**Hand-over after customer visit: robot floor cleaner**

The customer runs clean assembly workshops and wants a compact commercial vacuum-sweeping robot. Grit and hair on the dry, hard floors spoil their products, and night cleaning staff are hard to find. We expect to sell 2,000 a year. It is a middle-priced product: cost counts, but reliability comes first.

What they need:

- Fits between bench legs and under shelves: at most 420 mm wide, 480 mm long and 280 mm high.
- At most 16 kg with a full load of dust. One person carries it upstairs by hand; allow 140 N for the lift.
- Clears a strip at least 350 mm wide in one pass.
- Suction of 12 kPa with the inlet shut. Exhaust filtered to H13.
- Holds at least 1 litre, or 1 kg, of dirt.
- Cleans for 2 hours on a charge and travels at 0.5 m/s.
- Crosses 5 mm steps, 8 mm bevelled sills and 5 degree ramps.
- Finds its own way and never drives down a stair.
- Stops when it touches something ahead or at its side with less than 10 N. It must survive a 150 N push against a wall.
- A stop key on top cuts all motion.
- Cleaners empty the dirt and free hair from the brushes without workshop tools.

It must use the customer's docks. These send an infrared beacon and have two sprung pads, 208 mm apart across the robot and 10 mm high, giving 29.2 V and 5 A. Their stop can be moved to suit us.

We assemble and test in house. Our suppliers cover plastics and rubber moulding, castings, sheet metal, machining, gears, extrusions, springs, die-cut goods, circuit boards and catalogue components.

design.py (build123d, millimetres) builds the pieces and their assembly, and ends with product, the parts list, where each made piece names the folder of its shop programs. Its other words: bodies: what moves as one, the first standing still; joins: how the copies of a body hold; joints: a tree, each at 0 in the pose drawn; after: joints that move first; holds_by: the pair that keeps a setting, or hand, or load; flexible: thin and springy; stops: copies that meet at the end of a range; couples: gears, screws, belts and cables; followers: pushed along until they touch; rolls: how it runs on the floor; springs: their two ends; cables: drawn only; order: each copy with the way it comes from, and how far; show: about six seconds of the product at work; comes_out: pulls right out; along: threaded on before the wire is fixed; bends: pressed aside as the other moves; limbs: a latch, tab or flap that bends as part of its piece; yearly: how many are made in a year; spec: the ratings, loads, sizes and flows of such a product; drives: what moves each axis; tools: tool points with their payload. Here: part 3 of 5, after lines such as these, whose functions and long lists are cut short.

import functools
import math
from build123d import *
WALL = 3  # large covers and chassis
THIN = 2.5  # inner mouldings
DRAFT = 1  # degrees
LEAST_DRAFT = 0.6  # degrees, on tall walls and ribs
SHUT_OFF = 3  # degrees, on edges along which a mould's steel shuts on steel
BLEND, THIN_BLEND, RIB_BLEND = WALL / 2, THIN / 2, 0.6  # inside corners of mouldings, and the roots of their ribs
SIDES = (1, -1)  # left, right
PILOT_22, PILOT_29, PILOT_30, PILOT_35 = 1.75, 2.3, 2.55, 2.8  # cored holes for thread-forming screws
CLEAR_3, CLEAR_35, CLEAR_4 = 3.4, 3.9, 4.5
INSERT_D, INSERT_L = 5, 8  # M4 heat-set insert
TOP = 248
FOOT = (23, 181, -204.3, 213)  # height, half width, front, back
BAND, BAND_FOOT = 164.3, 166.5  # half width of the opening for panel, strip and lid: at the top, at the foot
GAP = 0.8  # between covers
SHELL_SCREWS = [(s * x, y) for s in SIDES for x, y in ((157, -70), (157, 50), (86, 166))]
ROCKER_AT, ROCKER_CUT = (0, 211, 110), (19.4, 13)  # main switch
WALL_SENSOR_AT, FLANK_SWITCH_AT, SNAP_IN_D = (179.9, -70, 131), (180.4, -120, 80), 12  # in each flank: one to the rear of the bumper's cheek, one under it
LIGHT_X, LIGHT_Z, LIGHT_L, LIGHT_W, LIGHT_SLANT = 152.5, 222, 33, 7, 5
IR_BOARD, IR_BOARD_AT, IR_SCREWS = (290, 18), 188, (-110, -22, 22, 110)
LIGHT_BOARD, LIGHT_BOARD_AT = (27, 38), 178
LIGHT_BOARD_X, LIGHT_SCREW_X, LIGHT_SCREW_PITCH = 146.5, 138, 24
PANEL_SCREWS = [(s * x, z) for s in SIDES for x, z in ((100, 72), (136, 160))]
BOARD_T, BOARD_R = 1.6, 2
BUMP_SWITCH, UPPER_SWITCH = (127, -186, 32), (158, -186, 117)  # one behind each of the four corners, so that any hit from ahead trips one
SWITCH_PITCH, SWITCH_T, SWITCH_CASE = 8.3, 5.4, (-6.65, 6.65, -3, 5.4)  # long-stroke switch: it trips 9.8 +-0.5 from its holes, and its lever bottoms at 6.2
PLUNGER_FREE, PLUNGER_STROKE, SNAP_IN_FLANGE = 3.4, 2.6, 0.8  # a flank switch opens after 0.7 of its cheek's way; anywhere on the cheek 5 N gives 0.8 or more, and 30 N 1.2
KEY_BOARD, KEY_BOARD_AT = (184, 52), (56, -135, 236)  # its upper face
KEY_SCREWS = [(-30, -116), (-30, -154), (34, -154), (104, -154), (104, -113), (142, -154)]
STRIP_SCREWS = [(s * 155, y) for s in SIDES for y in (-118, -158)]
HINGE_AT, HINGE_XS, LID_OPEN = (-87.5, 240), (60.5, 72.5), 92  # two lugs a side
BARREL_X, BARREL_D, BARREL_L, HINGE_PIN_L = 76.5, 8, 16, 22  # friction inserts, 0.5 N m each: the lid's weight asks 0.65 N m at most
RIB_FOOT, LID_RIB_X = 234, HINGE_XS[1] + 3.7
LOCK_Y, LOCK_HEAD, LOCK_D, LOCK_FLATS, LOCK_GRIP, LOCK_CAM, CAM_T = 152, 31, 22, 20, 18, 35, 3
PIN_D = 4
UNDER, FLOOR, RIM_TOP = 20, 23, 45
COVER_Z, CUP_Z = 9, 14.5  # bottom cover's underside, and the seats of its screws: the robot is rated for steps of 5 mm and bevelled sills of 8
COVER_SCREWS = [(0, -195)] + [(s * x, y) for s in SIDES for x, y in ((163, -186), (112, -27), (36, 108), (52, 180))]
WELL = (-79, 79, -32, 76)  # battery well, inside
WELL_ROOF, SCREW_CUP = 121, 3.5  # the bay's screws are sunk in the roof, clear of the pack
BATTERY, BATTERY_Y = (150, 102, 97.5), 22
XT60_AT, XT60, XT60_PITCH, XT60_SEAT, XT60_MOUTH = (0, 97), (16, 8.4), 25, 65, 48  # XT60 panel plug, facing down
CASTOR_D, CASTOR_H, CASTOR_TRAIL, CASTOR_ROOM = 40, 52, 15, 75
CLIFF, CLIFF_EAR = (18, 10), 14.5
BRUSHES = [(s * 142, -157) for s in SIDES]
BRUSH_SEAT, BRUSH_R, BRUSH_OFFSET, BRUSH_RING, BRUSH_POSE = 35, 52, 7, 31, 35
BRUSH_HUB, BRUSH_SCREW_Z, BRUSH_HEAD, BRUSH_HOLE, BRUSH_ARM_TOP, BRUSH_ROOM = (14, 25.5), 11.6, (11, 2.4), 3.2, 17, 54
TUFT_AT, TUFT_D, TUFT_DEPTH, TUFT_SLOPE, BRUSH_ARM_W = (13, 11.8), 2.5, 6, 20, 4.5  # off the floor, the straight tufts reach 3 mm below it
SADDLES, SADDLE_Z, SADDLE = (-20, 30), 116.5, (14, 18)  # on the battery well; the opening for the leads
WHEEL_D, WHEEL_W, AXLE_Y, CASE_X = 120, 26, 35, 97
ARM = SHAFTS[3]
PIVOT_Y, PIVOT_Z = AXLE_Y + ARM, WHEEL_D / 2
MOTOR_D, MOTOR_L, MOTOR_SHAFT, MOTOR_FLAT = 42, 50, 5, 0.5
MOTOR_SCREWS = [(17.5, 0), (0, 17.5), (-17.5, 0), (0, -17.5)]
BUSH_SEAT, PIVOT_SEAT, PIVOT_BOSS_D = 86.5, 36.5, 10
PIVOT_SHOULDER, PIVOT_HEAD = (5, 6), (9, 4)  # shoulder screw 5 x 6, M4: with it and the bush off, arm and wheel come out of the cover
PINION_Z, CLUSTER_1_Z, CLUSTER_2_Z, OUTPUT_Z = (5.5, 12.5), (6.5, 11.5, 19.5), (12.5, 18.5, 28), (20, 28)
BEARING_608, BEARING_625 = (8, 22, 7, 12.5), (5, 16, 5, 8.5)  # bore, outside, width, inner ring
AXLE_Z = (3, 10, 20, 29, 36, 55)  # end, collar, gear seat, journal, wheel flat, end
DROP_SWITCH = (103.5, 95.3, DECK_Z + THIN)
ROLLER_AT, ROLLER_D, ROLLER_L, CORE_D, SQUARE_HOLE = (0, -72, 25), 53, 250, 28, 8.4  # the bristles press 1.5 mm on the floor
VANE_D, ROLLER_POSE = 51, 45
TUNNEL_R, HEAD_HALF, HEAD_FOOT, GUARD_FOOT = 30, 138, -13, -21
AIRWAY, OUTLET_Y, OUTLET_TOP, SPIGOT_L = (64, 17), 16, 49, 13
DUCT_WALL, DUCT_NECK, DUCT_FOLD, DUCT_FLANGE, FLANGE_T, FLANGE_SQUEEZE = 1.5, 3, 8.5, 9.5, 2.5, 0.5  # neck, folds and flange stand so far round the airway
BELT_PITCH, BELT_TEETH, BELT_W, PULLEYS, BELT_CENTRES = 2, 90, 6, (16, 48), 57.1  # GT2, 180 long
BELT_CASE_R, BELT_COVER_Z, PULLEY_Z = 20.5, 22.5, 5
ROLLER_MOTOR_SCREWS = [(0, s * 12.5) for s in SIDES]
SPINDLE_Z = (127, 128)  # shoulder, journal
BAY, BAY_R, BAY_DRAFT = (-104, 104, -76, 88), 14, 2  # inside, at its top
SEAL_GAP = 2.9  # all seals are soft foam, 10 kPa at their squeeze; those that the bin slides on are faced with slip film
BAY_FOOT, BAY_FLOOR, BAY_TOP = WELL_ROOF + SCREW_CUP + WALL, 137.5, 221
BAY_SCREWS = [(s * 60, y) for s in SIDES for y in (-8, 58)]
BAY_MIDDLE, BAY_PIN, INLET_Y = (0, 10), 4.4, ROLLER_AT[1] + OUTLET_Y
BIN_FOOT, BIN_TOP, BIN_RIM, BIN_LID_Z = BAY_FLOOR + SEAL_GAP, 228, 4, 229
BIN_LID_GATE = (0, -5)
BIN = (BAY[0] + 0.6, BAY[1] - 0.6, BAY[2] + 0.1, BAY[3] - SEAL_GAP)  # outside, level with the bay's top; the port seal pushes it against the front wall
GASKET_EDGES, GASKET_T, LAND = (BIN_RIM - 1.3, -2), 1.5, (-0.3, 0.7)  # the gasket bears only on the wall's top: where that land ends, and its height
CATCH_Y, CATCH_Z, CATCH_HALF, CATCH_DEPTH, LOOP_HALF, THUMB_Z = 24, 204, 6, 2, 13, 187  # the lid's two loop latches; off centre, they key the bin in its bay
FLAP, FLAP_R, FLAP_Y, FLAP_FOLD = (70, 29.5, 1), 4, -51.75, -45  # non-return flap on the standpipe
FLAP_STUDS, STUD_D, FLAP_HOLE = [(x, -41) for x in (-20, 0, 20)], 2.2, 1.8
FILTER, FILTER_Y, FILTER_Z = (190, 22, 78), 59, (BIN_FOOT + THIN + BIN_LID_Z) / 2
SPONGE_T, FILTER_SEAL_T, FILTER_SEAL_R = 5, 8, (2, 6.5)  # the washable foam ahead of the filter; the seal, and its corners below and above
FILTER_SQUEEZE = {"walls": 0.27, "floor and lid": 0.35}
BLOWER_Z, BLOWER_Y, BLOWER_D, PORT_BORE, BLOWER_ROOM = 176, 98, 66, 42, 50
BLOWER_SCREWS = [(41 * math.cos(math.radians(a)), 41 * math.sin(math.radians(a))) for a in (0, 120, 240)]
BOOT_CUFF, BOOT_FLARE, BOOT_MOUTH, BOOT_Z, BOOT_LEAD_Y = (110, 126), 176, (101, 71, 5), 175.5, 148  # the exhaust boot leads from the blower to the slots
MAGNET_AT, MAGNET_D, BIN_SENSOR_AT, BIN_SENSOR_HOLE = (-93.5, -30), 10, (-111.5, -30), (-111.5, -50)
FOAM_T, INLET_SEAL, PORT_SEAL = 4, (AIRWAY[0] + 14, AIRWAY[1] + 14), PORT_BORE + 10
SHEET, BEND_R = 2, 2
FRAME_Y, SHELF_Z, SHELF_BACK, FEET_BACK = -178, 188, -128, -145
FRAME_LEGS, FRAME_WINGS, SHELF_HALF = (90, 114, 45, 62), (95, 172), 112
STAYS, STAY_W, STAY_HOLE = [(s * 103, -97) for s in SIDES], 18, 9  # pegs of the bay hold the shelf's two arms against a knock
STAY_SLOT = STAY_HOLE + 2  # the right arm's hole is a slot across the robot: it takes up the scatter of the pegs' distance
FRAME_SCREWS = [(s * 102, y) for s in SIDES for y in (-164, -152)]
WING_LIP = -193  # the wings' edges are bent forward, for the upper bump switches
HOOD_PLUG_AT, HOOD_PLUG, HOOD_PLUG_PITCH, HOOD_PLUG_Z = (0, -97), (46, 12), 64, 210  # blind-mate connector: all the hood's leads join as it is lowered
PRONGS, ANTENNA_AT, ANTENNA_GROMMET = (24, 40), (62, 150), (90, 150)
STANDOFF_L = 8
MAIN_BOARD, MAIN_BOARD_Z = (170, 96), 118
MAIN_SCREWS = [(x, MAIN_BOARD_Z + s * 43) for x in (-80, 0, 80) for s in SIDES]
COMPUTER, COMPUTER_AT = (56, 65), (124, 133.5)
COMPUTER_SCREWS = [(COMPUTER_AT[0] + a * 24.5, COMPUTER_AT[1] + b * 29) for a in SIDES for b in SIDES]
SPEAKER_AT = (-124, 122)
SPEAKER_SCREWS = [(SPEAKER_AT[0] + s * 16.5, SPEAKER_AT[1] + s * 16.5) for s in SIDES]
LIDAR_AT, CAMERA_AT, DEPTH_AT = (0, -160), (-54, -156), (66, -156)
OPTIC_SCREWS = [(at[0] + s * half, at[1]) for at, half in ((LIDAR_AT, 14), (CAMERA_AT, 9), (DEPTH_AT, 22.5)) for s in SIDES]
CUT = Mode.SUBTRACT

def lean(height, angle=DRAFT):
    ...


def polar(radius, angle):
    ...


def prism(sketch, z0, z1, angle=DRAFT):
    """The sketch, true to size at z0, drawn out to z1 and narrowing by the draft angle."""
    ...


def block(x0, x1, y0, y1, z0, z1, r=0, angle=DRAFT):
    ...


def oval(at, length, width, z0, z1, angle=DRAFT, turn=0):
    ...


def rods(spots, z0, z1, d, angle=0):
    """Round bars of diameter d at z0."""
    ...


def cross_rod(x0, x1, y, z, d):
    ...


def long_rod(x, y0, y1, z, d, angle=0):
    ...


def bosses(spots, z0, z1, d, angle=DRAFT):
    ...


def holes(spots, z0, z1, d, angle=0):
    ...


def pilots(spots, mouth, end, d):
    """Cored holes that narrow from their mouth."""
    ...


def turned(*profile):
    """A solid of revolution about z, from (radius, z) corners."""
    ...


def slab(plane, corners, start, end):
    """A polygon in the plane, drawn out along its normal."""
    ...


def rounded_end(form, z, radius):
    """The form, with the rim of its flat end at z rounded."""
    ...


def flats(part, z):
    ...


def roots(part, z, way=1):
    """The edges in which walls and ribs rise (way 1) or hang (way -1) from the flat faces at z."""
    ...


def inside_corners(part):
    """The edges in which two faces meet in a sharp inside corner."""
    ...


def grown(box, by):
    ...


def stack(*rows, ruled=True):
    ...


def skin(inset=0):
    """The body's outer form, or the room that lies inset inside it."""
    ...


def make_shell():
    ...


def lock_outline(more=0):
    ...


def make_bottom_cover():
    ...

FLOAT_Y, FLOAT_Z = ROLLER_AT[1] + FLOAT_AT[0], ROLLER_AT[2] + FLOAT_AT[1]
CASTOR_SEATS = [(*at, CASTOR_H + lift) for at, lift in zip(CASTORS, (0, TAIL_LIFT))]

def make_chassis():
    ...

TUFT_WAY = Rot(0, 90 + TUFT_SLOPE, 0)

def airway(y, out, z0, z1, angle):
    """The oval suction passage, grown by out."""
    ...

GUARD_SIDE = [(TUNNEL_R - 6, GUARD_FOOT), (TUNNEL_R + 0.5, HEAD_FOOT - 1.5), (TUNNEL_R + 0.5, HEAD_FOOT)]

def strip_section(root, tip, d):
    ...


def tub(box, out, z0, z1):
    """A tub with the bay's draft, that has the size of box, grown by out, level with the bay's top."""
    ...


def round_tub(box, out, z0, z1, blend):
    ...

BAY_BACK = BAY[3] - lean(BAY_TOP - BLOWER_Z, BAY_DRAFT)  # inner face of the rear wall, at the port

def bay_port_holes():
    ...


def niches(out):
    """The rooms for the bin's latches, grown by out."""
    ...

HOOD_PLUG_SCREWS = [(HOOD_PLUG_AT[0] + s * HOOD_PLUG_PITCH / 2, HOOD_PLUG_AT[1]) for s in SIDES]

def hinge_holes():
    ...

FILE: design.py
def make_bay():
    under, floor, roof = BAY_TOP - WALL, BAY_FLOOR - WALL, WELL_ROOF + WALL
    collar = roof + FLANGE_T - FLANGE_SQUEEZE
    y, z = HINGE_AT
    with BuildPart() as lug:
        add(block(-2.2, 2.2, y - 4.5, y + 6.5, BAY_TOP, z + 4.5, angle=0.5))
        fillet(lug.edges().filter_by(Axis.X).group_by(Axis.Z)[-1], 4)
    with BuildPart() as peg:  # a tapered cross
        add([block(-a, a, -b, b, under, SHELF_Z - 12, angle=LEAST_DRAFT) for a, b in ((1.6, 9), (9, 1.6))])
        add(turned((0, under), (8, under), (STAY_HOLE / 2 - 0.1, SHELF_Z + 1), (STAY_HOLE / 2 - 0.2, SHELF_Z - 4), (2, SHELF_Z - 12), (0, SHELF_Z - 12)), mode=Mode.INTERSECT)
    with BuildPart() as gussets:  # under the flange
        add([block(s * (BAY[1] - 1), s * 150, at - 1.1, at + 1.1, under, under - 30, angle=LEAST_DRAFT) for s in SIDES for at in (-55, 65)])
        add([block(s * x - 1.1, s * x + 1.1, -105, BAY[2] + 1, under, under - 30, angle=LEAST_DRAFT) for s in SIDES for x in HINGE_XS])
        add(slab(Plane.XZ, [(-150, under), (150, under), (BAY[1], under - 30), (-BAY[1], under - 30)], -200, 200), mode=Mode.INTERSECT)
        add(slab(Plane.YZ, [(-105, under), (200, under), (200, under - 30), (BAY[2], under - 30)], -200, 200), mode=Mode.INTERSECT)
        add(tub(BAY, WALL / 2, floor, BAY_TOP), mode=CUT)
    with BuildPart() as bay:
        add(stack(*[(h, BAND - GAP, -165, 200, 5) for h in (under, BAY_TOP)]))  # the shell's open front slides over this flange
        add(block(-146, 146, -170, -108, under, BAY_TOP, 4, 0), mode=CUT)
        add([round_tub(BAY, WALL, floor, under + 1, BLEND + WALL), *niches(WALL)])
        fillet(inside_corners(bay), BLEND)
        add(long_rod(0, BAY_BACK + 0.8, BLOWER_Y - SEAL_GAP, BLOWER_Z, PORT_BORE + 7, DRAFT))
        add([long_rod(x, BAY[3] - lean(BAY_TOP - BLOWER_Z - h, BAY_DRAFT) + 1, BLOWER_Y + 2, BLOWER_Z + h, 7.5, DRAFT) for x, h in BLOWER_SCREWS])
        add([round_tub(BAY, 0, BAY_FLOOR, BAY_TOP, BLEND), *niches(0)], mode=CUT)
        add([Pos(s * x, 0) * lug.part for s in SIDES for x in HINGE_XS])
        add([block(s * HINGE_XS[0], s * HINGE_XS[1], y - 4.5, y - 1.5, BAY_TOP, z - 4, angle=0.5) for s in SIDES])  # the open lid stops on these webs
        add(gussets.part)
        fillet(inside_corners(bay).filter_by(lambda e: e.center().Y < BAY_BACK - 10 and e.center().Z < BAY_TOP - 1), RIB_BLEND)
        add([Pos(*at) * peg.part for at in STAYS])
        add(slab(Plane.YZ, [(BAY[3] + 5, under), (205, under), (205, under + lean(205 - BAY[3], LEAST_DRAFT))], -BLOWER_ROOM, BLOWER_ROOM), mode=CUT)
        bosses(BAY_SCREWS, floor, BAY_FOOT, 11)
        bosses(BAY_SCREWS, BAY_FLOOR, BAY_FLOOR + 1.5, 9, 20)
        holes(BAY_SCREWS, BAY_FOOT, BAY_FOOT + INSERT_L + 1, INSERT_D)
        bosses(HOOD_PLUG_SCREWS, under, HOOD_PLUG_Z + 2, 7.5)
        pilots(HOOD_PLUG_SCREWS, HOOD_PLUG_Z + 2, BAY_TOP, PILOT_30)
        add(airway(INLET_Y, DUCT_FLANGE - 1.5, floor + 1, collar, DRAFT))
        add(airway(INLET_Y, DUCT_FLANGE - 4, floor, collar, -DRAFT), mode=CUT)
        bosses([(s * 80, at) for s in SIDES for at in (-50, 60)], BAY_FLOOR, BIN_FOOT, 4)  # the bin stands on these
        add(airway(INLET_Y, THIN, floor, floor - SPIGOT_L, LEAST_DRAFT))
        add(airway(INLET_Y, 0, BAY_FLOOR, floor - SPIGOT_L, -LEAST_DRAFT), mode=CUT)
        bosses([BAY_MIDDLE], floor, floor - SPIGOT_L, BAY_PIN)  # finds its hole in the chassis
        fillet(inside_corners(bay).filter_by(lambda e: e.center().Z < floor + 1), RIB_BLEND)
        holes(SHELL_SCREWS, under, BAY_TOP, CLEAR_35)
        holes(STRIP_SCREWS, under, BAY_TOP, 3.2)
        holes([BIN_SENSOR_HOLE], under, BAY_TOP, 8)
        add(bay_port_holes() + hinge_holes(), mode=CUT)
    return bay.part


STANDPIPE_TOP, SPONGE_FACE = 205, FILTER_Y - FILTER[1] / 2 - SPONGE_T
FILTER_GUIDES = (SPONGE_FACE - 1.6, FILTER_Y + FILTER[1] / 2 + 1.6)
LOOP_X = BIN[1] + BIN_RIM + 0.2  # the latches' inner faces, at their roots


def bin_port():
    return long_rod(0, BIN[3] - 8, BIN[3] + 30, BLOWER_Z, PORT_BORE)


def standpipe(out):
    return airway(INLET_Y, out, BIN_FOOT, STANDPIPE_TOP, LEAST_DRAFT)


def make_bin():
    floor, rim, catch = BIN_FOOT + THIN, BIN_TOP - LAND[1], loop_side(CATCH_DEPTH)[1][0]
    with BuildPart() as above_rim:
        add(block(*grown(BIN, BIN_RIM), rim, BIN_TOP, BAY_R + BIN_RIM, 0))
        add(block(*grown(BIN, LAND[0]), rim, BIN_TOP, BAY_R + LAND[0], 0), mode=CUT)
    with BuildPart() as fittings:  # foam and filter slide down between these
        for y in FILTER_GUIDES:
            add(block(-BAY[1], BAY[1], y - 1.5, y + 1.5, floor - 1, BIN_TOP + 2, angle=0.5))
        add(block(10 - FILTER[0] / 2, FILTER[0] / 2 - 10, 0, BAY[3], floor + 8, BIN_TOP + 2, angle=-0.5), mode=CUT)
    with BuildPart() as room:
        add(tub(BIN, -THIN, floor, BIN_TOP + 1))
        add([fittings.part, standpipe(2)], mode=CUT)
        upright = room.edges().filter_by(lambda e: e.length > 60 and abs((e % 0.5).Z) > 0.9 and abs(e.center().X) > FILTER[0] / 2 and any(abs(abs(e.center().Y - y) - 1) < 0.3 for y in FILTER_GUIDES))
        fillet(flats(room, floor).edges() + upright, THIN_BLEND)
    with BuildPart() as dust_bin:
        add(round_tub(BIN, 0, BIN_FOOT, BIN_TOP, THIN_BLEND + THIN))
        add(block(*grown(BIN, BIN_RIM), rim - 2, rim, BAY_R + BIN_RIM, 0))
        fillet(roots(dust_bin, rim - 2, -1), THIN_BLEND)
        for s in SIDES:  # a catch on two ribs for each latch
            add(block(s * BIN[1], s * catch, CATCH_Y - CATCH_HALF, CATCH_Y + CATCH_HALF, rim - 2, rim, angle=0))
            add([block(s * (BIN[1] - 2), s * catch, y - 1.1, y + 1.1, rim - 2, CATCH_Z, angle=LEAST_DRAFT) for y in (CATCH_Y - CATCH_HALF + 2, CATCH_Y + CATCH_HALF - 2)])
        fillet(inside_corners(dust_bin), RIB_BLEND)
        add(above_rim.part, mode=CUT)
        add(room.part, mode=CUT)
        add([block(x - 1.7, x + 1.7, INLET_Y + AIRWAY[1] / 2 + 0.5, y + 3, floor, STANDPIPE_TOP, angle=0.5) for x, y in FLAP_STUDS])
        fillet(inside_corners(dust_bin).filter_by(lambda e: abs(e.center().X) < FLAP[0] / 2 and e.center().Z < STANDPIPE_TOP), RIB_BLEND)
        bosses(FLAP_STUDS, STANDPIPE_TOP, STANDPIPE_TOP + 3, STUD_D)
        add(standpipe(0), mode=CUT)
        add(bin_port(), mode=CUT)
    return dust_bin.part


def make_inlet_flap():
    """Buttoned on the bin's studs: the air lifts it, and it keeps the dirt in when the bin is carried."""
    with BuildPart() as flap:
        with BuildSketch():
            RectangleRounded(*FLAP[:2], FLAP_R)
            with Locations(*[(x, y - FLAP_Y) for x, y in FLAP_STUDS]):
                Circle(FLAP_HOLE / 2, mode=CUT)
        extrude(amount=FLAP[2])
    return flap.part


def loop_side(out):
    """A latch's face, across and up, from its root down to its thumb tab: the inner one, or out further."""
    knee = CATCH_Z - 5
    at_knee = LOOP_X + lean(BIN_LID_Z - knee) + out
    return [(LOOP_X + out, BIN_LID_Z), (at_knee, knee), (at_knee + lean(knee - THUMB_Z, 20), THUMB_Z)]


def loop_windows():
    return [block(s * (LOOP_X + 0.3), s * (LOOP_X + 5), CATCH_Y - CATCH_HALF - 0.3, CATCH_Y + CATCH_HALF + 0.3, CATCH_Z, BIN_LID_Z + 4, angle=-SHUT_OFF) for s in SIDES]


def loops(side):
    """Both latches, from the corners of their section."""
    with BuildPart() as pair:
        add(block(-2 * LOOP_X, 2 * LOOP_X, CATCH_Y - LOOP_HALF, CATCH_Y + LOOP_HALF, BIN_LID_Z, THUMB_Z, angle=SHUT_OFF))
        add(slab(Plane.XZ, side, -2 * CATCH_Y, 0), mode=Mode.INTERSECT)
        mirror(about=Plane.YZ)
    return pair.part

def make_bin_lid():
    top, well = BIN_LID_Z + 2, BIN_LID_Z - 14
    with BuildPart() as lid:
        add(block(*grown(BIN, BIN_RIM), BIN_LID_Z, top, BAY_R + BIN_RIM, 0))
        add([block(s * (BIN[1] - 20), s * (LOOP_X + 2), CATCH_Y - LOOP_HALF - 4, CATCH_Y + LOOP_HALF + 4, BIN_LID_Z, top + 1, 1) for s in SIDES])
        add([block(-half, half, y - 0.9, y + 0.9, BIN_LID_Z, BIN_LID_Z - high) for half, y, high in ((60, BIN[2] + 3.6, 4), (60, BIN[3] - 3.6, 4), (98, 31, 8), (83, SPONGE_FACE - 1.4, 8))])
        add([block(s * x - 0.9, s * x + 0.9, -68, SPONGE_FACE - 1.4, BIN_LID_Z, BIN_LID_Z - 9) for s in SIDES for x in (42, LID_RIB_X)])  # ribs against the vacuum
        for y in (-36, 0):  # wells for thumb and fingers
            add(rounded_end(block(-32, 32, y, y + 26, BIN_LID_Z, well - 2, 5, 3), well - 2, 3))
            add(rounded_end(block(-30, 30, y + 2, y + 24, top, well, 3, 3), well, 1), mode=CUT)
        bosses([MAGNET_AT], BIN_LID_Z, BIN_LID_Z - 3, MAGNET_D + 3.6)
        fillet(roots(lid, BIN_LID_Z, -1), RIB_BLEND)
        add(loops(loop_side(0) + loop_side(2)[::-1]))  # a thumb under the flared tab swings a latch off its catch with 8 N
        add(loop_windows(), mode=CUT)
        bosses([BIN_LID_GATE], top, top + 1, 5)
        holes([MAGNET_AT], top, top - 3, MAGNET_D + 0.2)
    return lid.part


def filter_seal_corners():
    """The bin's section about the filter's middle, grown by the foam's squeeze."""
    free = lambda room, half, against="walls": half + (room - half) / (1 - FILTER_SQUEEZE[against])
    high = free(BIN_LID_Z - FILTER_Z, FILTER[2] / 2, "floor and lid")
    side = [(round(free(BIN[1] - THIN + (FILTER_Z + z - BAY_TOP) * lean(1, BAY_DRAFT), FILTER[0] / 2), 1), round(z, 1)) for z in (-high, high)]
    return side + [(-x, z) for x, z in side[::-1]]


def make_filter_seal():
    """Goes round the filter, and bears on the bin's floor, walls and lid."""
    with BuildPart() as seal:
        with BuildSketch() as outline:
            Polygon(*filter_seal_corners(), align=None)
            fillet(outline.vertices().group_by(Axis.Y)[0], FILTER_SEAL_R[0])
            fillet(outline.vertices().group_by(Axis.Y)[-1], FILTER_SEAL_R[1])
            Rectangle(FILTER[0], FILTER[2], mode=CUT)
        extrude(amount=FILTER_SEAL_T)
    return seal.part


def foam_filter_corners():
    """The bin's section, and half a millimetre more all round."""
    side = [(round(BIN[1] - THIN + (z - BAY_TOP) * lean(1, BAY_DRAFT) + 0.5, 1), z) for z in (BIN_FOOT + THIN - 0.5, BIN_LID_Z + 0.5)]
    return side + [(-x, z) for x, z in side[::-1]]


def make_foam_filter():
    """Open-cell foam that keeps hair and fluff out of the pleats, and is washed."""
    with BuildPart() as sponge:
        with BuildSketch() as outline:
            Polygon(*foam_filter_corners(), align=None)
            fillet(outline.vertices(), FILTER_SEAL_R[0])
        extrude(amount=SPONGE_T)
    return sponge.part


def make_bin_gasket():
    with BuildPart() as gasket:
        for by, mode in zip(GASKET_EDGES, (Mode.ADD, CUT)):
            add(block(*grown(BIN, by), 0, GASKET_T, BAY_R + by, 0), mode=mode)
    return gasket.part


def make_inlet_seal():
    with BuildPart() as seal:
        with BuildSketch():
            SlotOverall(*INLET_SEAL)
            SlotOverall(*AIRWAY, mode=CUT)
        extrude(amount=FOAM_T)
    return seal.part


def make_port_seal():
    with BuildPart() as seal:
        with BuildSketch():
            Circle(PORT_SEAL / 2)
            Circle(PORT_BORE / 2, mode=CUT)
        extrude(amount=FOAM_T)
    return seal.part


@functools.cache
def boot_form(out):
    """The exhaust boot's room behind its cuff, grown by out; z runs rearward and y down from the blower's axis."""
    wide, high, r = BOOT_MOUTH
    rows = ((BOOT_CUFF[1], 0, BLOWER_D + 1, BLOWER_D + 1, BLOWER_D / 2 - 0.5), (BOOT_FLARE, BLOWER_Z - BOOT_Z, wide, high, r), (FOOT[3], BLOWER_Z - BOOT_Z, wide + 1, high + 1, r))
    with BuildPart() as form:
        for y, drop, w, h, corner in rows:
            with BuildSketch(Plane.XY.offset(y - BLOWER_Y)), Locations((0, drop)):
                RectangleRounded(w + 2 * out, h + 2 * out, corner + out)
        loft(ruled=True)
    return form.part


def boot_limit():
    """The shell's inner face, into which the mouth is squeezed."""
    return BLOWER.inverse() * Pos(0, 0.5, 0) * skin(WALL)


def boot_lead_hole():
    """Grips the blower's lead."""
    return cross_rod(-25, -BOOT_MOUTH[0], 0, BOOT_LEAD_Y - BLOWER_Y, 5.2)


def make_exhaust_boot():
    """Stretched over the blower and tied; its mouth presses on the shell round the slots, so that no exhaust blows at the floor."""
    start, cuff = [y - BLOWER_Y for y in BOOT_CUFF]
    with BuildPart() as boot:
        add(boot_form(2))
        add(boot_limit(), mode=Mode.INTERSECT)
        add(boot_form(0), mode=CUT)
        add(turned((BLOWER_D / 2 - 0.4, start), (BLOWER_D / 2 + 1.8, start), (BLOWER_D / 2 + 2, cuff - 2), (BLOWER_D / 2 + 3, cuff - 2), (BLOWER_D / 2 + 3, cuff), (BLOWER_D / 2 - 0.4, cuff)))
        add(boot_lead_hole(), mode=CUT)
    return boot.part


# ================================================================ sensor frame and boards
STAY_END = STAYS[0][1] + STAY_W / 2


def frame_outline(low, high, wing):
    """The frame's corners, across and up, between the ends of its feet, of its shelf and of its wings."""
    leg, side, span, arch = FRAME_LEGS
    wing_low, wing_high = FRAME_WINGS
    half = [(span, arch), (leg, FLOOR + 16), (leg, low), (side, low), (side, wing_low), (wing, wing_low), (wing, wing_high), (SHELF_HALF, wing_high), (SHELF_HALF, high)]
    return half + [(-x, z) for x, z in half[::-1]]


FRAME_WALL_HOLES = [(PANEL_SCREWS, CLEAR_35), (MAIN_SCREWS + COMPUTER_SCREWS, 4.2), ([SPEAKER_AT], 35), (SPEAKER_SCREWS, 2.3), ([ANTENNA_GROMMET], 7)]
SHELF_HOLES = [(OPTIC_SCREWS, CLEAR_3), (STAYS[:1], STAY_HOLE), (HOOD_PLUG_SCREWS, 2.3)]
SHELF_NOTCHES = [(PRONGS[1], SHELF_HALF - STAY_W), (-PRONGS[0], PRONGS[0]), (STAY_W - SHELF_HALF, -PRONGS[1])]
UPPER_SCREWS = [(UPPER_SWITCH[1], UPPER_SWITCH[2] + k * SWITCH_PITCH / 2) for k in SIDES]
CLINCH_HOLE, SHEET_PILOT_22 = 5.4, 1.8


def make_frame():
    y0, y1, shelf, foot, wing = FRAME_Y, FRAME_Y + SHEET, SHELF_Z - SHEET, FLOOR + SHEET, UPPER_SWITCH[0]
    with BuildPart() as lip:
        with BuildSketch(Plane.XY.offset(FRAME_WINGS[0])) as section:
            Polygon((wing - 2 * BEND_R, y0), (wing, y0), (wing, WING_LIP), (wing + SHEET, WING_LIP), (wing + SHEET, y1), (wing - 2 * BEND_R, y1), align=None)
            fillet(section.vertices().filter_by(lambda v: (v.X, v.Y) == (wing + SHEET, y1)), BEND_R + SHEET)
            fillet(section.vertices().filter_by(lambda v: (v.X, v.Y) == (wing, y0)), BEND_R)
        extrude(amount=FRAME_WINGS[1] - FRAME_WINGS[0], dir=(0, 0, 1))
        add([cross_rod(wing, wing + SHEET, y, z, SHEET_PILOT_22) for y, z in UPPER_SCREWS], mode=CUT)
    with BuildPart() as frame:
        with BuildSketch(Plane.YZ) as section:
            Polygon((FEET_BACK, FLOOR), (FEET_BACK, foot), (y1, foot), (y1, shelf), (STAY_END, shelf), (STAY_END, SHELF_Z), (y0, SHELF_Z), (y0, FLOOR), align=None)
            fillet(section.vertices().filter_by(lambda v: abs(v.X - y0) < 0.01), BEND_R + SHEET)
            fillet(section.vertices().filter_by(lambda v: abs(v.X - y1) < 0.01), BEND_R)
        extrude(amount=wing, both=True)
        add(slab(Plane.XZ, frame_outline(FLOOR, SHELF_Z, wing - 2 * BEND_R), 50, 200), mode=Mode.INTERSECT)
        add([lip.part, mirror(lip.part, Plane.YZ, mode=Mode.PRIVATE)])
        add([block(*notch, SHELF_BACK, 0, shelf, SHELF_Z, angle=0) for notch in SHELF_NOTCHES], mode=CUT)
        add([long_rod(x, y0, y1, z, d) for spots, d in FRAME_WALL_HOLES for x, z in spots], mode=CUT)
        holes(FRAME_SCREWS, FLOOR, foot, CLINCH_HOLE)
        for spots, d in SHELF_HOLES:
            holes(spots, shelf, SHELF_Z, d)
        add(oval(STAYS[1], STAY_SLOT, STAY_HOLE, shelf, SHELF_Z, 0), mode=CUT)
    return frame.part


def bare_board(size, spots):
    with BuildPart() as board:
        with BuildSketch():
            RectangleRounded(*size, BOARD_R)
            with Locations(*spots):
                Circle(1.6, mode=CUT)
        extrude(amount=BOARD_T)
    return board.part


MAIN_HOLES = [(-x, z - MAIN_BOARD_Z) for x, z in MAIN_SCREWS]
KEY_HOLES = [(x - KEY_BOARD_AT[0], y - KEY_BOARD_AT[1]) for x, y in KEY_SCREWS]
IR_HOLES = [(x, 0) for x in IR_SCREWS]
LIGHT_HOLES = [(LIGHT_SCREW_X - LIGHT_BOARD_X, k * LIGHT_SCREW_PITCH / 2) for k in SIDES]
KEY_SOCKET, IR_SOCKET, LIGHT_SOCKET = (-8, 20), (-121, 0), (-3, 0)  # on the boards' backs


def make_main_board():
    return bare_board(MAIN_BOARD, MAIN_HOLES)


def make_key_board():
    return bare_board(KEY_BOARD, KEY_HOLES)


def make_ir_board():
    return bare_board(IR_BOARD, IR_HOLES)


def make_light_board():
    return bare_board(LIGHT_BOARD, LIGHT_HOLES)


# ================================================================ bought parts
@functools.cache
def pan_screw(d, length, head, high, pointed):
    tip = [(0.1 * d, -length), (d / 2, 0.8 * d - length)] if pointed else [(0.39 * d, -length), (d / 2, 0.12 * d - length)]
    with BuildPart() as screw:
        add(turned((0, -length), *tip, (d / 2, 0), (head / 2, 0), (head / 2, 0.55 * high), (0.32 * head, high), (0, high)))
        add([block(-a, a, -b, b, 0.45 * high, high, angle=0) for a, b in ((0.45 * d, 0.1 * d), (0.1 * d, 0.45 * d))], mode=CUT)
    return screw.part


def tapping(d, length):
    return pan_screw(d, length, round(1.9 * d, 1), round(0.83 * d, 1), True)


def machine_screw(d, length):
    return pan_screw(d, length, *{3: (5.6, 2.4), 4: (8, 3.1)}[d], False)


def tube(d, bore, z0, z1):
    return turned((bore / 2, z0), (d / 2, z0), (d / 2, z1), (bore / 2, z1))


def dowel(d, length):
    return turned((0, 0), (0.4 * d, 0), (d / 2, 0.1 * d), (d / 2, length - 0.1 * d), (0.4 * d, length), (0, length))


def inner_ring(size):
    return tube(size[3], size[0], 0, size[2])


def outer_ring(size):
    _, d, width, inner = size
    return turned((inner / 2 + 0.05, 0.3), (d / 2 - 1.8, 0.3), (d / 2 - 1.8, 0), (d / 2, 0), (d / 2, width), (d / 2 - 1.8, width), (d / 2 - 1.8, width - 0.3), (inner / 2 + 0.05, width - 0.3))


def hex_nut(flats, bore, z0, z1):
    with BuildPart() as nut:
        with BuildSketch(Plane.XY.offset(z0)):
            RegularPolygon(flats / 2, 6, major_radius=False)
            Circle(bore / 2, mode=CUT)
        extrude(amount=z1 - z0)
    return nut.part


def make_lock_nut_m8():
    with BuildPart() as nut:
        add(hex_nut(13, 8, 0, 6.8))
        add(turned((4, 6.8), (6.1, 6.8), (5.2, 9.2), (4, 9.2)))
    return nut.part


def make_wheel_motor():
    r = MOTOR_D / 2
    with BuildPart() as motor:
        add(turned((0, -MOTOR_L), (r - 3, -MOTOR_L), (r - 1, 2 - MOTOR_L), (r - 1, 12 - MOTOR_L), (r, 12 - MOTOR_L), (r, 0), (11, 0), (11, 2), (0, 2)))  # driver and encoder in the cap
        holes([(0, 0)], 2, -20, MOTOR_SHAFT + 0.06)
        holes(MOTOR_SCREWS, 0, -4.5, 3)
    return motor.part


def make_wheel_motor_shaft():
    r = MOTOR_SHAFT / 2
    with BuildPart() as shaft:
        add(turned((0, -19.9), (r, -19.9), (r, 12.7), (r - 0.3, 13), (0, 13)))
        add(block(-r, r, r - MOTOR_FLAT, r, PINION_Z[0], 13, angle=0), mode=CUT)
    return shaft.part


ROLLER_MOTOR_L = 57


def make_roller_motor():
    with BuildPart() as motor:
        add(turned((0, -ROLLER_MOTOR_L - 3), (6.5, -ROLLER_MOTOR_L - 3), (6.5, -ROLLER_MOTOR_L), (17.4, -ROLLER_MOTOR_L), (17.4, 7 - ROLLER_MOTOR_L), (17.9, 7 - ROLLER_MOTOR_L),
                   (17.9, -0.9), (17, 0), (6.5, 0), (6.5, 4.5), (0, 4.5)))
        add([block(-1.8, 1.8, s * 11.6, s * 12, -ROLLER_MOTOR_L, -ROLLER_MOTOR_L - 6, angle=0) for s in SIDES])  # terminals
        holes([(0, 0)], 4.5, -10, 3.23)
        holes(ROLLER_MOTOR_SCREWS, 0, -4, 3)
    return motor.part


BRUSH_MOTOR_L = 52.8


def make_brush_motor():
    """37 mm spur gear motor; the shaft lies on z."""
    middle = [(0, -BRUSH_OFFSET)]
    with BuildPart() as motor:
        bosses(middle, 0, -22, 37, 0)
        bosses(middle, -22, -BRUSH_MOTOR_L, 34.5, 0)
        bosses(middle, -BRUSH_MOTOR_L, -BRUSH_MOTOR_L - 2.5, 10, 0)
        add([block(s * 10.75, s * 11.25, -BRUSH_OFFSET - 1.5, 1.5 - BRUSH_OFFSET, -BRUSH_MOTOR_L, -BRUSH_MOTOR_L - 6, angle=0) for s in SIDES])  # terminals
        bosses([(0, 0)], 0, 6, 12, 0)
        holes([(0, 0)], -6, 6, 6.06)
        holes(BRUSH_THREADS, 0, -3.5, 3)
    return motor.part


BRUSH_THREADS = [(polar(BRUSH_RING / 2, a)[0], polar(BRUSH_RING / 2, a)[1] - BRUSH_OFFSET) for a in (30, 150, 270)]


def make_brush_screw():
    """Its wide head has a slot for a coin."""
    r, high = BRUSH_HEAD[0] / 2, BRUSH_HEAD[1]
    with BuildPart() as screw:
        add(turned((0, -8), (1.17, -8), (1.5, -7.6), (1.5, 0), (r, 0), (r, high - 0.4), (r - 0.4, high), (0, high)))
        add(block(-1, 1, -r - 1, r + 1, high - 1.5, high + 1, angle=0), mode=CUT)
    return screw.part


def make_brush_shaft():
    with BuildPart() as shaft:
        add(turned((0, -5.9), (3, -5.9), (3, 20.5), (2.5, 21), (0, 21)))
        add(block(-3, 3, 2.5, 3.5, 9, 21, angle=0), mode=CUT)
        holes([(0, 0)], 21, 14, 3)
    return shaft.part


PULLEY_R = [n * BELT_PITCH / (2 * math.pi) for n in PULLEYS[::-1]]  # roller, motor
BELT_SLOPE = math.asin((PULLEY_R[0] - PULLEY_R[1]) / BELT_CENTRES)
BELT_RUN = BELT_CENTRES * math.cos(BELT_SLOPE)
BELT_LAND, BELT_BACK, BELT_TOOTH = 0.25, 0.38, [(-0.55, 0), (-0.4, 0.5), (0, 0.68), (0.4, 0.5), (0.55, 0)]  # GT2


def on_belt(s, h):
    """The point s along the loop and h outside its pitch line."""
    (r1, r2), a = PULLEY_R, BELT_SLOPE
    if s < BELT_RUN:
        return (r1 + h) * math.sin(a) + s * math.cos(a), (r1 + h) * math.cos(a) - s * math.sin(a)
    if (s := s - BELT_RUN) < r2 * (math.pi - 2 * a):
        t = math.pi / 2 - a - s / r2
        return BELT_CENTRES + (r2 + h) * math.cos(t), (r2 + h) * math.sin(t)
    if (s := s - r2 * (math.pi - 2 * a)) < BELT_RUN:
        return BELT_CENTRES + (r2 + h) * math.sin(a) - s * math.cos(a), -(r2 + h) * math.cos(a) - s * math.sin(a)
    t = a - math.pi / 2 - (s - BELT_RUN) / r1
    return (r1 + h) * math.cos(t), (r1 + h) * math.sin(t)


def make_belt():
    r1, r2 = [r + BELT_BACK for r in PULLEY_R]
    a, b = on_belt(0, BELT_BACK), on_belt(BELT_RUN, BELT_BACK)
    with BuildPart() as belt:
        with BuildSketch(Plane.XY.offset(PULLEY_Z + 1.5)):
            with BuildLine():
                Line(a, b)
                ThreePointArc(b, (BELT_CENTRES + r2, 0), (b[0], -b[1]))
                Line((b[0], -b[1]), (a[0], -a[1]))
                ThreePointArc((a[0], -a[1]), (-r1, 0), a)
            make_face()
            Polygon(*[on_belt((k + 0.5) * BELT_PITCH + u, -BELT_LAND - deep) for k in range(BELT_TEETH) for u, deep in BELT_TOOTH][::-1], align=None, mode=CUT)
        extrude(amount=BELT_W, dir=(0, 0, 1))
    return belt.part


def pulley(count, centre, tooth, bore):
    """A flanged GT2 pulley, one groove facing the belt's tooth of that number."""
    x, y = on_belt((tooth + 0.5) * BELT_PITCH, 0)
    start, r = math.degrees(math.atan2(y, x - centre)), count * BELT_PITCH / (2 * math.pi) - BELT_LAND - 0.03
    groove = [(0, -0.66), (0.75, -0.45), (0.75, 0.45), (0, 0.66)]
    with BuildPart() as wheel:
        with BuildSketch(Plane.XY.offset(PULLEY_Z + 1)):
            Polygon(*[polar(r - deep, start + 360 * k / count + math.degrees(u / r)) for k in range(count) for deep, u in groove], align=None)
        extrude(amount=BELT_W + 1)
        for z in (PULLEY_Z, PULLEY_Z + BELT_W + 2):
            bosses([(0, 0)], z, z + 1, round(2 * r + 3.5), 0)
        holes([(0, 0)], 0, 30, bore)
    return wheel.part


SET_SCREW_Z = PULLEY_Z + BELT_W + 6.5


def make_roller_pulley():
    with BuildPart() as wheel:
        add(pulley(PULLEYS[1], 0, 75, 5))
        add(tube(15, 5, SET_SCREW_Z - 3.5, SET_SCREW_Z + 3.5))
        add(long_rod(0, 0, 9, SET_SCREW_Z, 3), mode=CUT)
    return wheel.part


def make_motor_pulley():
    return pulley(PULLEYS[0], BELT_CENTRES, 31, 3.14)


def make_set_screw():
    with BuildPart() as screw:
        add(turned((0, -5), (1, -5), (1.5, -4.5), (1.5, 0), (0, 0)))
        with BuildSketch():
            RegularPolygon(0.75, 6, major_radius=False)
        extrude(amount=-2, mode=CUT)
    return screw.part


def make_bristle_strip():
    with BuildPart() as strip:
        add(slab(Plane.XY, strip_section(1.2, 2, ROLLER_D), 0.2 - ROLLER_L / 2, ROLLER_L / 2 - 0.2))
        add([block(CORE_D / 2 + 1.5, ROLLER_D, -3, 3, z - 1, z + 1, angle=0) for z in range(-120, 121, 10)], mode=CUT)  # between the tufts
        add(rods([(0, 0)], -ROLLER_L, ROLLER_L, ROLLER_D), mode=Mode.INTERSECT)
    return strip.part


CASTOR_AXLE = Location((0, CASTOR_TRAIL, CASTOR_D / 2 - CASTOR_H), (0, 90, 0))


def make_castor_head():
    return turned((0, -8.4), (7.5, -8.4), (7.5, -6.4), (5, -6.4), (5, -4), (15, -4), (15, -1.5), (13.5, 0), (4, 0), (4, 14), (3, 15), (0, 15))


def make_castor_fork():
    z = CASTOR_D / 2 - CASTOR_H
    with BuildPart() as fork:
        add(tube(30, 10.2, -6.2, -4.2))
        add([slab(Plane.YZ, [(-9, -6.2), (CASTOR_TRAIL - 6, z - 4), (CASTOR_TRAIL, z - 6), (CASTOR_TRAIL + 6, z - 2), (9, -6.2)], s * 9, s * 11) for s in SIDES])
        add(cross_rod(-12.5, 12.5, CASTOR_TRAIL, z, 5))
    return fork.part


def make_castor_wheel():
    r = CASTOR_D / 2
    half = [(2.6, 8.8), (6, 8.8), (6, 4), (r - 5, 4), (r - 5, 7), (r - 2.5, 7), (r - 0.5, 5.5), (r, 3)]
    return turned(*half, *[(a, -z) for a, z in half[::-1]])


def make_switch_case():
    with BuildPart() as case:
        add(block(*SWITCH_CASE, 0, SWITCH_T, angle=0))
        holes([(s * SWITCH_PITCH / 2, 0) for s in SIDES], 0, SWITCH_T, 2.35)
        holes([SWITCH_HINGE[:2]], 0.8, SWITCH_T - 0.8, 1.3)
    return case.part


SWITCH_HINGE, SWITCH_LIFT = (-5.8, 5.7, SWITCH_T / 2), 22


def make_switch_lever():
    with BuildPart() as lever:
        bosses([SWITCH_HINGE[:2]], 0.9, SWITCH_T - 0.9, 1.2, 0)
        add(Location(SWITCH_HINGE, (0, 0, SWITCH_LIFT)) * block(0, 14, -0.15, 0.15, -1.8, 1.8, angle=0))
    return lever.part


def make_hinge_barrel():
    return turned((PIN_D / 2 + 0.02, 0), (BARREL_D / 2 - 0.5, 0), (BARREL_D / 2, 0.5), (BARREL_D / 2, BARREL_L), (0, BARREL_L), (0, BARREL_L - 2), (PIN_D / 2 + 0.02, BARREL_L - 2))


SNAP_IN_L = 14


def snap_in_case(bore, depth):
    """A round case with a flange and two snap wedges."""
    r = SNAP_IN_D / 2
    with BuildPart() as case:
        add(turned((0, -SNAP_IN_L), (r, -SNAP_IN_L), (r, 0), (r + 1.5, 0), (r + 1.5, 0.5), (r + 1, SNAP_IN_FLANGE), (0, SNAP_IN_FLANGE)))
        add([slab(Plane.XZ, [(s * (r - 1), -WALL - 0.1), (s * (r + 0.7), -WALL - 0.1), (s * (r - 0.2), -9), (s * (r - 1), -9)], -1.5, 1.5) for s in SIDES])
        holes([(0, 0)], SNAP_IN_FLANGE, SNAP_IN_FLANGE - depth, bore)
    return case.part


def make_wall_sensor():
    return snap_in_case(9, 0.5)


def make_flank_switch():
    return snap_in_case(5.1, 6 + PLUNGER_STROKE)


def make_flank_plunger():
    with BuildPart() as plunger:
        bosses([(0, 0)], PLUNGER_FREE, SNAP_IN_FLANGE - 6, 5, 0)
        fillet(plunger.edges().sort_by(Axis.Z)[-1], 2)
    return plunger.part


def make_pivot_screw():
    (d, length), (head, high) = PIVOT_SHOULDER, PIVOT_HEAD
    with BuildPart() as screw:
        add(turned((0, -8), (1.6, -8), (2, -7.6), (2, -2), (1.5, -2), (1.5, 0), (d / 2, 0), (d / 2, length), (head / 2, length), (head / 2, length + high - 0.4), (head / 2 - 0.4, length + high), (0, length + high)))
        with BuildSketch(Plane.XY.offset(length + high)):
            RegularPolygon(1.25, 6, major_radius=False)
        extrude(amount=-2, mode=CUT)
    return screw.part


def xt60_body(less, z0, z1):
    """Two corners are cut off, so that it mates one way only."""
    w, d = XT60[0] / 2 - less, XT60[1] / 2 - less
    return slab(Plane.XY, [(-w, -d), (w - 2.5, -d), (w, 2.5 - d), (w, d - 2.5), (w - 2.5, d), (-w, d)], z0, z1)


def make_battery_inlet():
    with BuildPart() as inlet:
        add(xt60_body(0, XT60_MOUTH, XT60_SEAT))
        add(oval((0, 0), XT60_PITCH + 9, 12, XT60_SEAT, XT60_SEAT + 2, 0))
        bosses([(s * 3.6, 0) for s in SIDES], XT60_SEAT + 2, XT60_SEAT + 7, 4.2, 0)  # solder cups
        add(xt60_body(1, XT60_MOUTH, XT60_MOUTH + 8), mode=CUT)
        holes([(s * XT60_PITCH / 2, 0) for s in SIDES], XT60_SEAT, XT60_SEAT + 2, 3.2)
    return inlet.part


def make_battery_plug():
    with BuildPart() as plug:
        add([xt60_body(0, XT60_MOUTH - 11, XT60_MOUTH), xt60_body(1, XT60_MOUTH, XT60_MOUTH + 7.5)])
    return plug.part


def hood_plug_half(ears_z, hole, *bodies):
    """Bodies are (how much smaller, from, to)."""
    w, d = HOOD_PLUG[0] / 2, HOOD_PLUG[1] / 2
    with BuildPart() as half:
        add([block(less - w, w - less, less - d, d - less, z0, z1, 1, 0) for less, z0, z1 in bodies])
        add(oval((0, 0), HOOD_PLUG_PITCH + 12, 2 * d, ears_z, ears_z + 2, 0))
        holes([(s * HOOD_PLUG_PITCH / 2, 0) for s in SIDES], ears_z, ears_z + 2, hole)
    return half.part


def make_hood_socket():
    """Its funnel catches the plug from 2 mm off centre."""
    w, d, mouth = HOOD_PLUG[0] / 2 - 1.4, HOOD_PLUG[1] / 2 - 1.4, SHELF_Z + 13
    with BuildPart() as socket:
        add(hood_plug_half(SHELF_Z, 3.2, (0, SHELF_Z - 10, mouth - 4), (-1.5, mouth - 4, mouth)))
        add([block(-w, w, -d, d, SHELF_Z + 3, mouth, angle=0), block(-w, w, -d, d, mouth - 3, mouth, angle=-35)], mode=CUT)
    return socket.part


def make_hood_plug():
    """It floats 1 mm each way on its two shoulder screws."""
    return hood_plug_half(HOOD_PLUG_Z - 0.2, 6.4, (1.5, SHELF_Z + 4, SHELF_Z + 14), (0, SHELF_Z + 14, HOOD_PLUG_Z + 5))


def make_tuft():
    """Nylon filaments: straight as they leave the hub, then bent along the floor, on which they press. The wire anchor that bites into the hub is left out"""
    bend, tip, floor = 27, BRUSH_R - TUFT_AT[0], -TUFT_AT[1]
    with BuildPart() as tuft:
        for x, z, tilt, w, h in ((0, 0, TUFT_SLOPE, TUFT_D, TUFT_D), (bend, -lean(bend, TUFT_SLOPE), TUFT_SLOPE, 7, 2), (tip, floor + 0.8, 0, 10, 1.6)):
            with BuildSketch(Location((x, 0, z), (0, 90 + tilt, 0))):
                Circle(w / 2) if w == h else Ellipse(h / 2, w / 2)
        loft(ruled=True)
        add(TUFT_WAY * rods([(0, 0)], 0, -TUFT_DEPTH, TUFT_D)[0])
    return tuft.part


def make_boot_tie():
    low, grip = BOOT_CUFF[0] - BLOWER_Y + 4, BLOWER_D / 2 + 1.6
    with BuildPart() as tie:
        bosses([(0, 0)], low, low + 3.6, 2 * (grip + 1.1), 0)
        add(block(-2.5, 2.5, 0, grip + 4.5, low - 1, low + 4.6, 1, 0))
        holes([(0, 0)], low - 1, low + 4.6, 2 * grip)
    return tie.part


def make_duct_tie():
    low, grip = OUTLET_TOP - 6.5, 3.3 + DUCT_WALL
    with BuildPart() as tie:
        add(airway(OUTLET_Y, grip + 1.1, low, low + 3.6, 0))
        add(block(-2.5, 2.5, OUTLET_Y - AIRWAY[1] / 2 - grip - 4.5, OUTLET_Y, low - 1, low + 4.6, 1, 0))
        add(airway(OUTLET_Y, grip, low - 1, low + 4.6, 0), mode=CUT)
    return tie.part


def make_rocker_housing():
    w, h = ROCKER_CUT[0] / 2 - 0.2, ROCKER_CUT[1] / 2 - 0.15
    with BuildPart() as housing:
        add(block(-10.5, 10.5, -7.5, 7.5, 0, 2, 1, 0))
        add(block(-w, w, -h, h, -12.5, 0, angle=0))
        add([slab(Plane.XZ, [(s * w, -1.9), (s * (w + 0.75), -3.2), (s * w, -8)], -2.8, 2.8) for s in SIDES])  # snap wedges
        add([block(x - 0.4, x + 0.4, -2.4, 2.4, -20, -12.5, angle=0) for x in (0, 7)])  # tabs
        add(block(-8.5, 8.5, -5.65, 5.65, -4.6, 2, angle=0), mode=CUT)
        add(long_rod(0, -6.1, 6.1, 1, 1.3), mode=CUT)
    return housing.part


def make_rocker():
    with BuildPart() as rocker:
        add(Location((0, 0, 1), (0, -10, 0)) * slab(Plane.XZ, [(0, 1.3), (7.8, 2.7), (7.8, -2), (-7.8, -2), (-7.8, 2.7)], -5.5, 5.5))
        add(long_rod(0, -6.05, 6.05, 1, 1.2))
    return rocker.part


def make_lock_barrel():
    with BuildPart() as barrel:
        add(turned((0, 0), (LOCK_HEAD / 2, 0), (LOCK_HEAD / 2, 0.6), (LOCK_HEAD / 2 - 2, 1.6), (0, 1.6)))
        add(prism(lock_outline(), 0, 0.2 - LOCK_GRIP, 0))
        holes([(0, 0)], 2, -LOCK_GRIP, 15.1)
    return barrel.part


def make_lock_plug():
    with BuildPart() as plug:
        bosses([(0, 0)], 1.4, -LOCK_GRIP, 15, 0)
        add(block(-1, 1, -6, 6, -1.6, 1.4, angle=0), mode=CUT)  # slot for a coin
        add(block(-4, 4, -4, 4, -LOCK_GRIP, 0.2 - LOCK_GRIP - CAM_T, angle=0))
        holes([(0, 0)], -LOCK_GRIP - CAM_T, 9 - LOCK_GRIP, 4)
    return plug.part


def make_lock_cam():
    with BuildPart() as cam:
        add(block(-9, 9, -9, LOCK_CAM, -LOCK_GRIP - CAM_T, -LOCK_GRIP, 6, 0))
        add(block(-4.05, 4.05, -4.05, 4.05, -LOCK_GRIP - CAM_T, -LOCK_GRIP, angle=0), mode=CUT)
    return cam.part


def make_blower():
    r = BLOWER_D / 2
    with BuildPart() as blower:
        add(turned((18, 0), (r - 2, 0), (r, 2), (r, 26), (25, 30), (25, 66), (23, 68), (0, 68), (0, 30), (2.05, 30), (2.05, 18), (r - 2, 18), (r - 2, 3.5), (18, 3.5)))
        add([Rot(0, 0, a) * block(r - 1, r + 13.5, -5.5, 5.5, 4, 6, 5, 0) for a in (0, 120, 240)])
        holes(BLOWER_SCREWS, 4, 6, 7)
        holes([polar(28.3, 15 + 30 * k) for k in range(12)], 18, 30, 5)  # exhaust
    return blower.part


def make_impeller():
    with BuildPart() as impeller:
        add(turned((0, 6), (4, 8), (8, 15), (28, 15), (28, 16.5), (2, 16.5), (2, 29.9), (0, 29.9)))
        add([Rot(0, 0, 40 * k) * slab(Plane.XY, [(9, -0.4), (26, 8.6), (25.6, 9.4), (8.6, 0.4)], 4, 15) for k in range(9)])
    return impeller.part


def make_filter():
    w, d, h = FILTER
    with BuildPart() as element:
        add(block(-w / 2, w / 2, -d / 2, d / 2, 0, h, angle=0))
        add([slab(Plane.XY, [(x + s * 0.4, -s * 12), (x + s * 2.6, s * 12), (x - s * 2.6, s * 12), (x - s * 0.4, -s * 12)], 4, h - 4)
             for k, x in enumerate(range(-84, 85, 4)) for s in [1 - 2 * (k % 2)]], mode=CUT)  # pleats
    return element.part


def make_battery():
    w, d, h = BATTERY
    with BuildPart() as pack:
        add(block(-w / 2, w / 2, -d / 2, d / 2, 0, h, 6, 0))
        chamfer(pack.faces().sort_by(Axis.Z)[-1].edges(), 2)
    return pack.part


def make_cliff_sensor():
    with BuildPart() as sensor:
        add(block(-CLIFF[0] / 2, CLIFF[0] / 2, -CLIFF[1] / 2, CLIFF[1] / 2, -3, 10, angle=0))
        add(block(0, CLIFF_EAR + 4, -4, 4, 8, 10, angle=0))
        holes([(CLIFF_EAR, 0)], 8, 10, 3.2)
        holes([(s * 4, 0) for s in SIDES], -3, -1, 5)
    return sensor.part


def make_lidar_base():
    with BuildPart() as base:
        add(block(-19, 19, -19, 19, 0, 21, 6, 0))
        holes([(0, 0)], 21, 13, 10.1)
        holes([(x, 0) for x, _ in OPTIC_SCREWS[:2]], 0, 6, 3)
    return base.part


def make_lidar_turret():
    with BuildPart() as turret:
        add(turned((0, 13.1), (5, 13.1), (5, 21.2), (17, 21.2), (17, 35), (15, 37), (0, 37)))
        add([long_rod(s * 5, -18, -13, 28, 7) for s in SIDES], mode=CUT)  # laser and receiver
    return turret.part


def make_camera():
    with BuildPart() as camera:
        add(block(-15, 15, -10, 12, 0, 42, 3, 0))
        add(long_rod(0, -10, -22, 27, 24))
        add(long_rod(0, -20.5, -22, 27, 17), mode=CUT)
        holes([(x - CAMERA_AT[0], 0) for x, _ in OPTIC_SCREWS[2:4]], 0, 6, 3)
    return camera.part


def make_depth_camera():
    with BuildPart() as camera:
        add(block(-28, 28, -9, 9, 0, 16, 3, 0))
        add(Location((0, 12, 27), (90, 0, 0)) * oval((0, 0), 82, 25, 0, 28, 0))
        add([long_rod(x, -14.5, -16, 27, d) for x, d in ((-28, 15), (-5, 17), (12, 7), (28, 15))], mode=CUT)  # lenses and projector
        holes([(x - DEPTH_AT[0], 0) for x, _ in OPTIC_SCREWS[4:]], 0, 6, 3)
    return camera.part


def make_computer():
    with BuildPart() as computer:
        add(bare_board(COMPUTER, [(x - COMPUTER_AT[0], z - COMPUTER_AT[1]) for x, z in COMPUTER_SCREWS]))
        add(block(-17, 17, -17, 17, BOARD_T, 5, angle=0))
        add([block(x - 0.6, x + 0.6, -17, 17, 5, 16, angle=0) for x in range(-16, 17, 4)])  # heat sink
    return computer.part


def make_speaker():
    with BuildPart() as speaker:
        add(block(-20, 20, -20, 20, 0, 2, 3, 0))
        add(turned((0, 0), (17.3, 0), (13, -8), (15, -8), (15, -16), (0, -16)))
        add(turned((0, 2), (16, 2), (5, -4), (0, -3)), mode=CUT)
        holes([(a * 16.5, b * 16.5) for a in SIDES for b in SIDES], 0, 2, 3.2)
    return speaker.part


def make_shoulder_screw(shoulder, thread):
    with BuildPart() as screw:
        add(pan_screw(3, shoulder + thread, 11, 2.4, True))
        bosses([(0, 0)], 0, -shoulder, 4.4, 0)
    return screw.part


def make_saddle(width, height):
    """A loop on a self-adhesive foot, open by a slit."""
    with BuildPart() as saddle:
        add(block(-width / 2 - 1, width / 2 + 1, -8, 8, 0, 1.5, 1, 0))
        add(block(-width / 2 - 1, width / 2 + 1, -2, 2, 0, height + 2.5, angle=0))
        add(block(-width / 2, width / 2, -2, 2, 1.5, height + 1.5, angle=0), mode=CUT)
        add(block(-0.4, 0.4, -2, 2, height, height + 3, angle=0), mode=CUT)
    return saddle.part

def make_ring_terminal():
    with BuildPart() as terminal:
        add(tube(8, 4.3, 0, 0.8))
        add(block(3, 9, -2, 2, 0, 0.8, angle=0))
        add(cross_rod(7, 17, 0, 2.2, 4.3))
    return terminal.part


# ================================================================ places
def down(spots, z):
    """Screws whose heads bear at z and whose shanks point down."""
    return [Pos(x, y, z) for x, y in spots]


def up(spots, z):
    return [Location((x, y, z), (180, 0, 0)) for x, y in spots]


def frame_at(origin, x_dir, z_dir):
    return Plane(origin, x_dir, z_dir).location


def rearward(x, y, z):
    return frame_at((x, y, z), (-1, 0, 0), (0, 1, 0))


def outward(side, x, y, z):
    return frame_at((side * x, y, z), (0, side, 0), (side, 0, 0))


FRONT = Plane.XZ.location
ARMS = [frame_at((s * CASE_X, PIVOT_Y, PIVOT_Z), (0, -1, 0), (s, 0, 0)) for s in SIDES]
AXLES = [arm * Pos(ARM, 0) for arm in ARMS]
BUSHES = [outward(s, BUSH_SEAT, PIVOT_Y, PIVOT_Z) for s in SIDES]
HEAD = Pos(*ROLLER_AT)
ROLL, IDLE = [frame_at(ROLLER_AT, (0, 0, 1), (s, 0, 0)) for s in SIDES]
SPUN = Rot(0, 0, ROLLER_POSE)
DRIVE = ROLL * Pos(0, 0, HEAD_HALF)
ROLLER_MOTOR = DRIVE * Pos(BELT_CENTRES, 0)
BRACKETS = [Location((0, FLOAT_Y, 0), (0, 0, turn)) for turn in (0, 180)]
LIP_AT = HEAD * Location((0, *GUARD_SIDE[0]), (225, 0, 0)) * Pos(0, -2.85, 0)
DROP_SWITCHES = [Pos(*DROP_SWITCH), Location((-DROP_SWITCH[0], DROP_SWITCH[1], DROP_SWITCH[2] + SWITCH_T), (0, 180, 0))]
BUMP_SWITCHES = [Location((BUMP_SWITCH[0], BUMP_SWITCH[1], BUMP_SWITCH[2] + SWITCH_T), (180, 0, 0)), Location((-BUMP_SWITCH[0], *BUMP_SWITCH[1:]), (0, 0, 180))]
UPPER_SWITCHES = [frame_at((x, *UPPER_SWITCH[1:]), (0, 0, 1), (1, 0, 0)) for x in (UPPER_SWITCH[0] - SWITCH_T, -UPPER_SWITCH[0])]
SWITCHES = DROP_SWITCHES + BUMP_SWITCHES + UPPER_SWITCHES
WALL_SENSORS, FLANK_SWITCHES = [[outward(s, *at) * Pos(0, 0, 0.1) for s in SIDES] for at in (WALL_SENSOR_AT, FLANK_SWITCH_AT)]
BRUSH_TURNS = [Location((x, y, 0), (0, 0, 90 + s * (BRUSH_POSE - 90))) for s, (x, y) in zip(SIDES, BRUSHES)]
BLOWER = frame_at((0, BLOWER_Y, BLOWER_Z), (1, 0, 0), (0, 1, 0))
LOCK = Pos(0, LOCK_Y, TOP)
LIGHT_BOARDS = [FRONT * Location((s * LIGHT_BOARD_X, LIGHT_Z, LIGHT_BOARD_AT - BOARD_T), (0, 0, 90 - 90 * s)) for s in SIDES]
SADDLE_X = WELL[1] + WALL - lean(SADDLE_Z - UNDER)
BOARD_Y = FRAME_Y + STANDOFF_L
PLUG_Y = BOARD_Y + BOARD_T

if __name__ == "__main__":
    screw_29x8, screw_29x9, screw_29x13, screw_35x13 = tapping(2.9, 8), tapping(2.9, 9.5), tapping(2.9, 13), tapping(3.5, 13)
    m3x6, m4x10, washer_screw = machine_screw(3, 6), machine_screw(4, 10), pan_screw(3, 16, 11, 2.4, True)
    insert, clinch_nut = tube(INSERT_D, 4, -INSERT_L, 0), turned((2, -0.9), (2.7, -0.9), (2.7, 0), (3.95, 0), (3.95, 2), (2, 2))
    grommet = turned((2.2, 2), (5.2, 2), (5.2, 4), (3.5, 4), (3.5, 6), (5.2, 6), (5.2, 8), (2.2, 8))
    large_washer = tube(12, 4.3, 0, 1)
    copies = lambda places, part: [place * part for place in places]
    inside = lambda frames, places: [frame * place for frame in frames for place in places]
    bearings_608 = inside(AXLES, [Pos(0, 0, AXLE_Z[0]), Pos(0, 0, AXLE_Z[3])])
    bearings_625 = [ROLL * Pos(0, 0, SPINDLE_Z[1]), DRIVE * Pos(0, 0, WALL - BEARING_625[2]), IDLE * Pos(0, 0, SPINDLE_Z[1])]
    castors = [Pos(*seat) for seat in CASTOR_SEATS]
    assembly = Compound(children=[
        make_chassis(),  # Chassis-1
        make_bottom_cover(),  # Bottom cover-1
        *copies(up(COVER_SCREWS, CUP_Z), screw_29x13),  # Cover screw
        make_shell(),  # Shell-1
        *copies(up(SHELL_SCREWS, BAY_TOP - WALL), screw_35x13),  # Shell screw
        rearward(*ROCKER_AT) * make_rocker_housing(),  # Main switch-1
        rearward(*ROCKER_AT) * make_rocker(),  # Main switch rocker-1
        *copies(WALL_SENSORS, make_wall_sensor()),  # Wall sensor
        *copies(FLANK_SWITCHES, make_flank_switch()),  # Flank switch
        *copies(FLANK_SWITCHES, make_flank_plunger()),  # Flank plunger
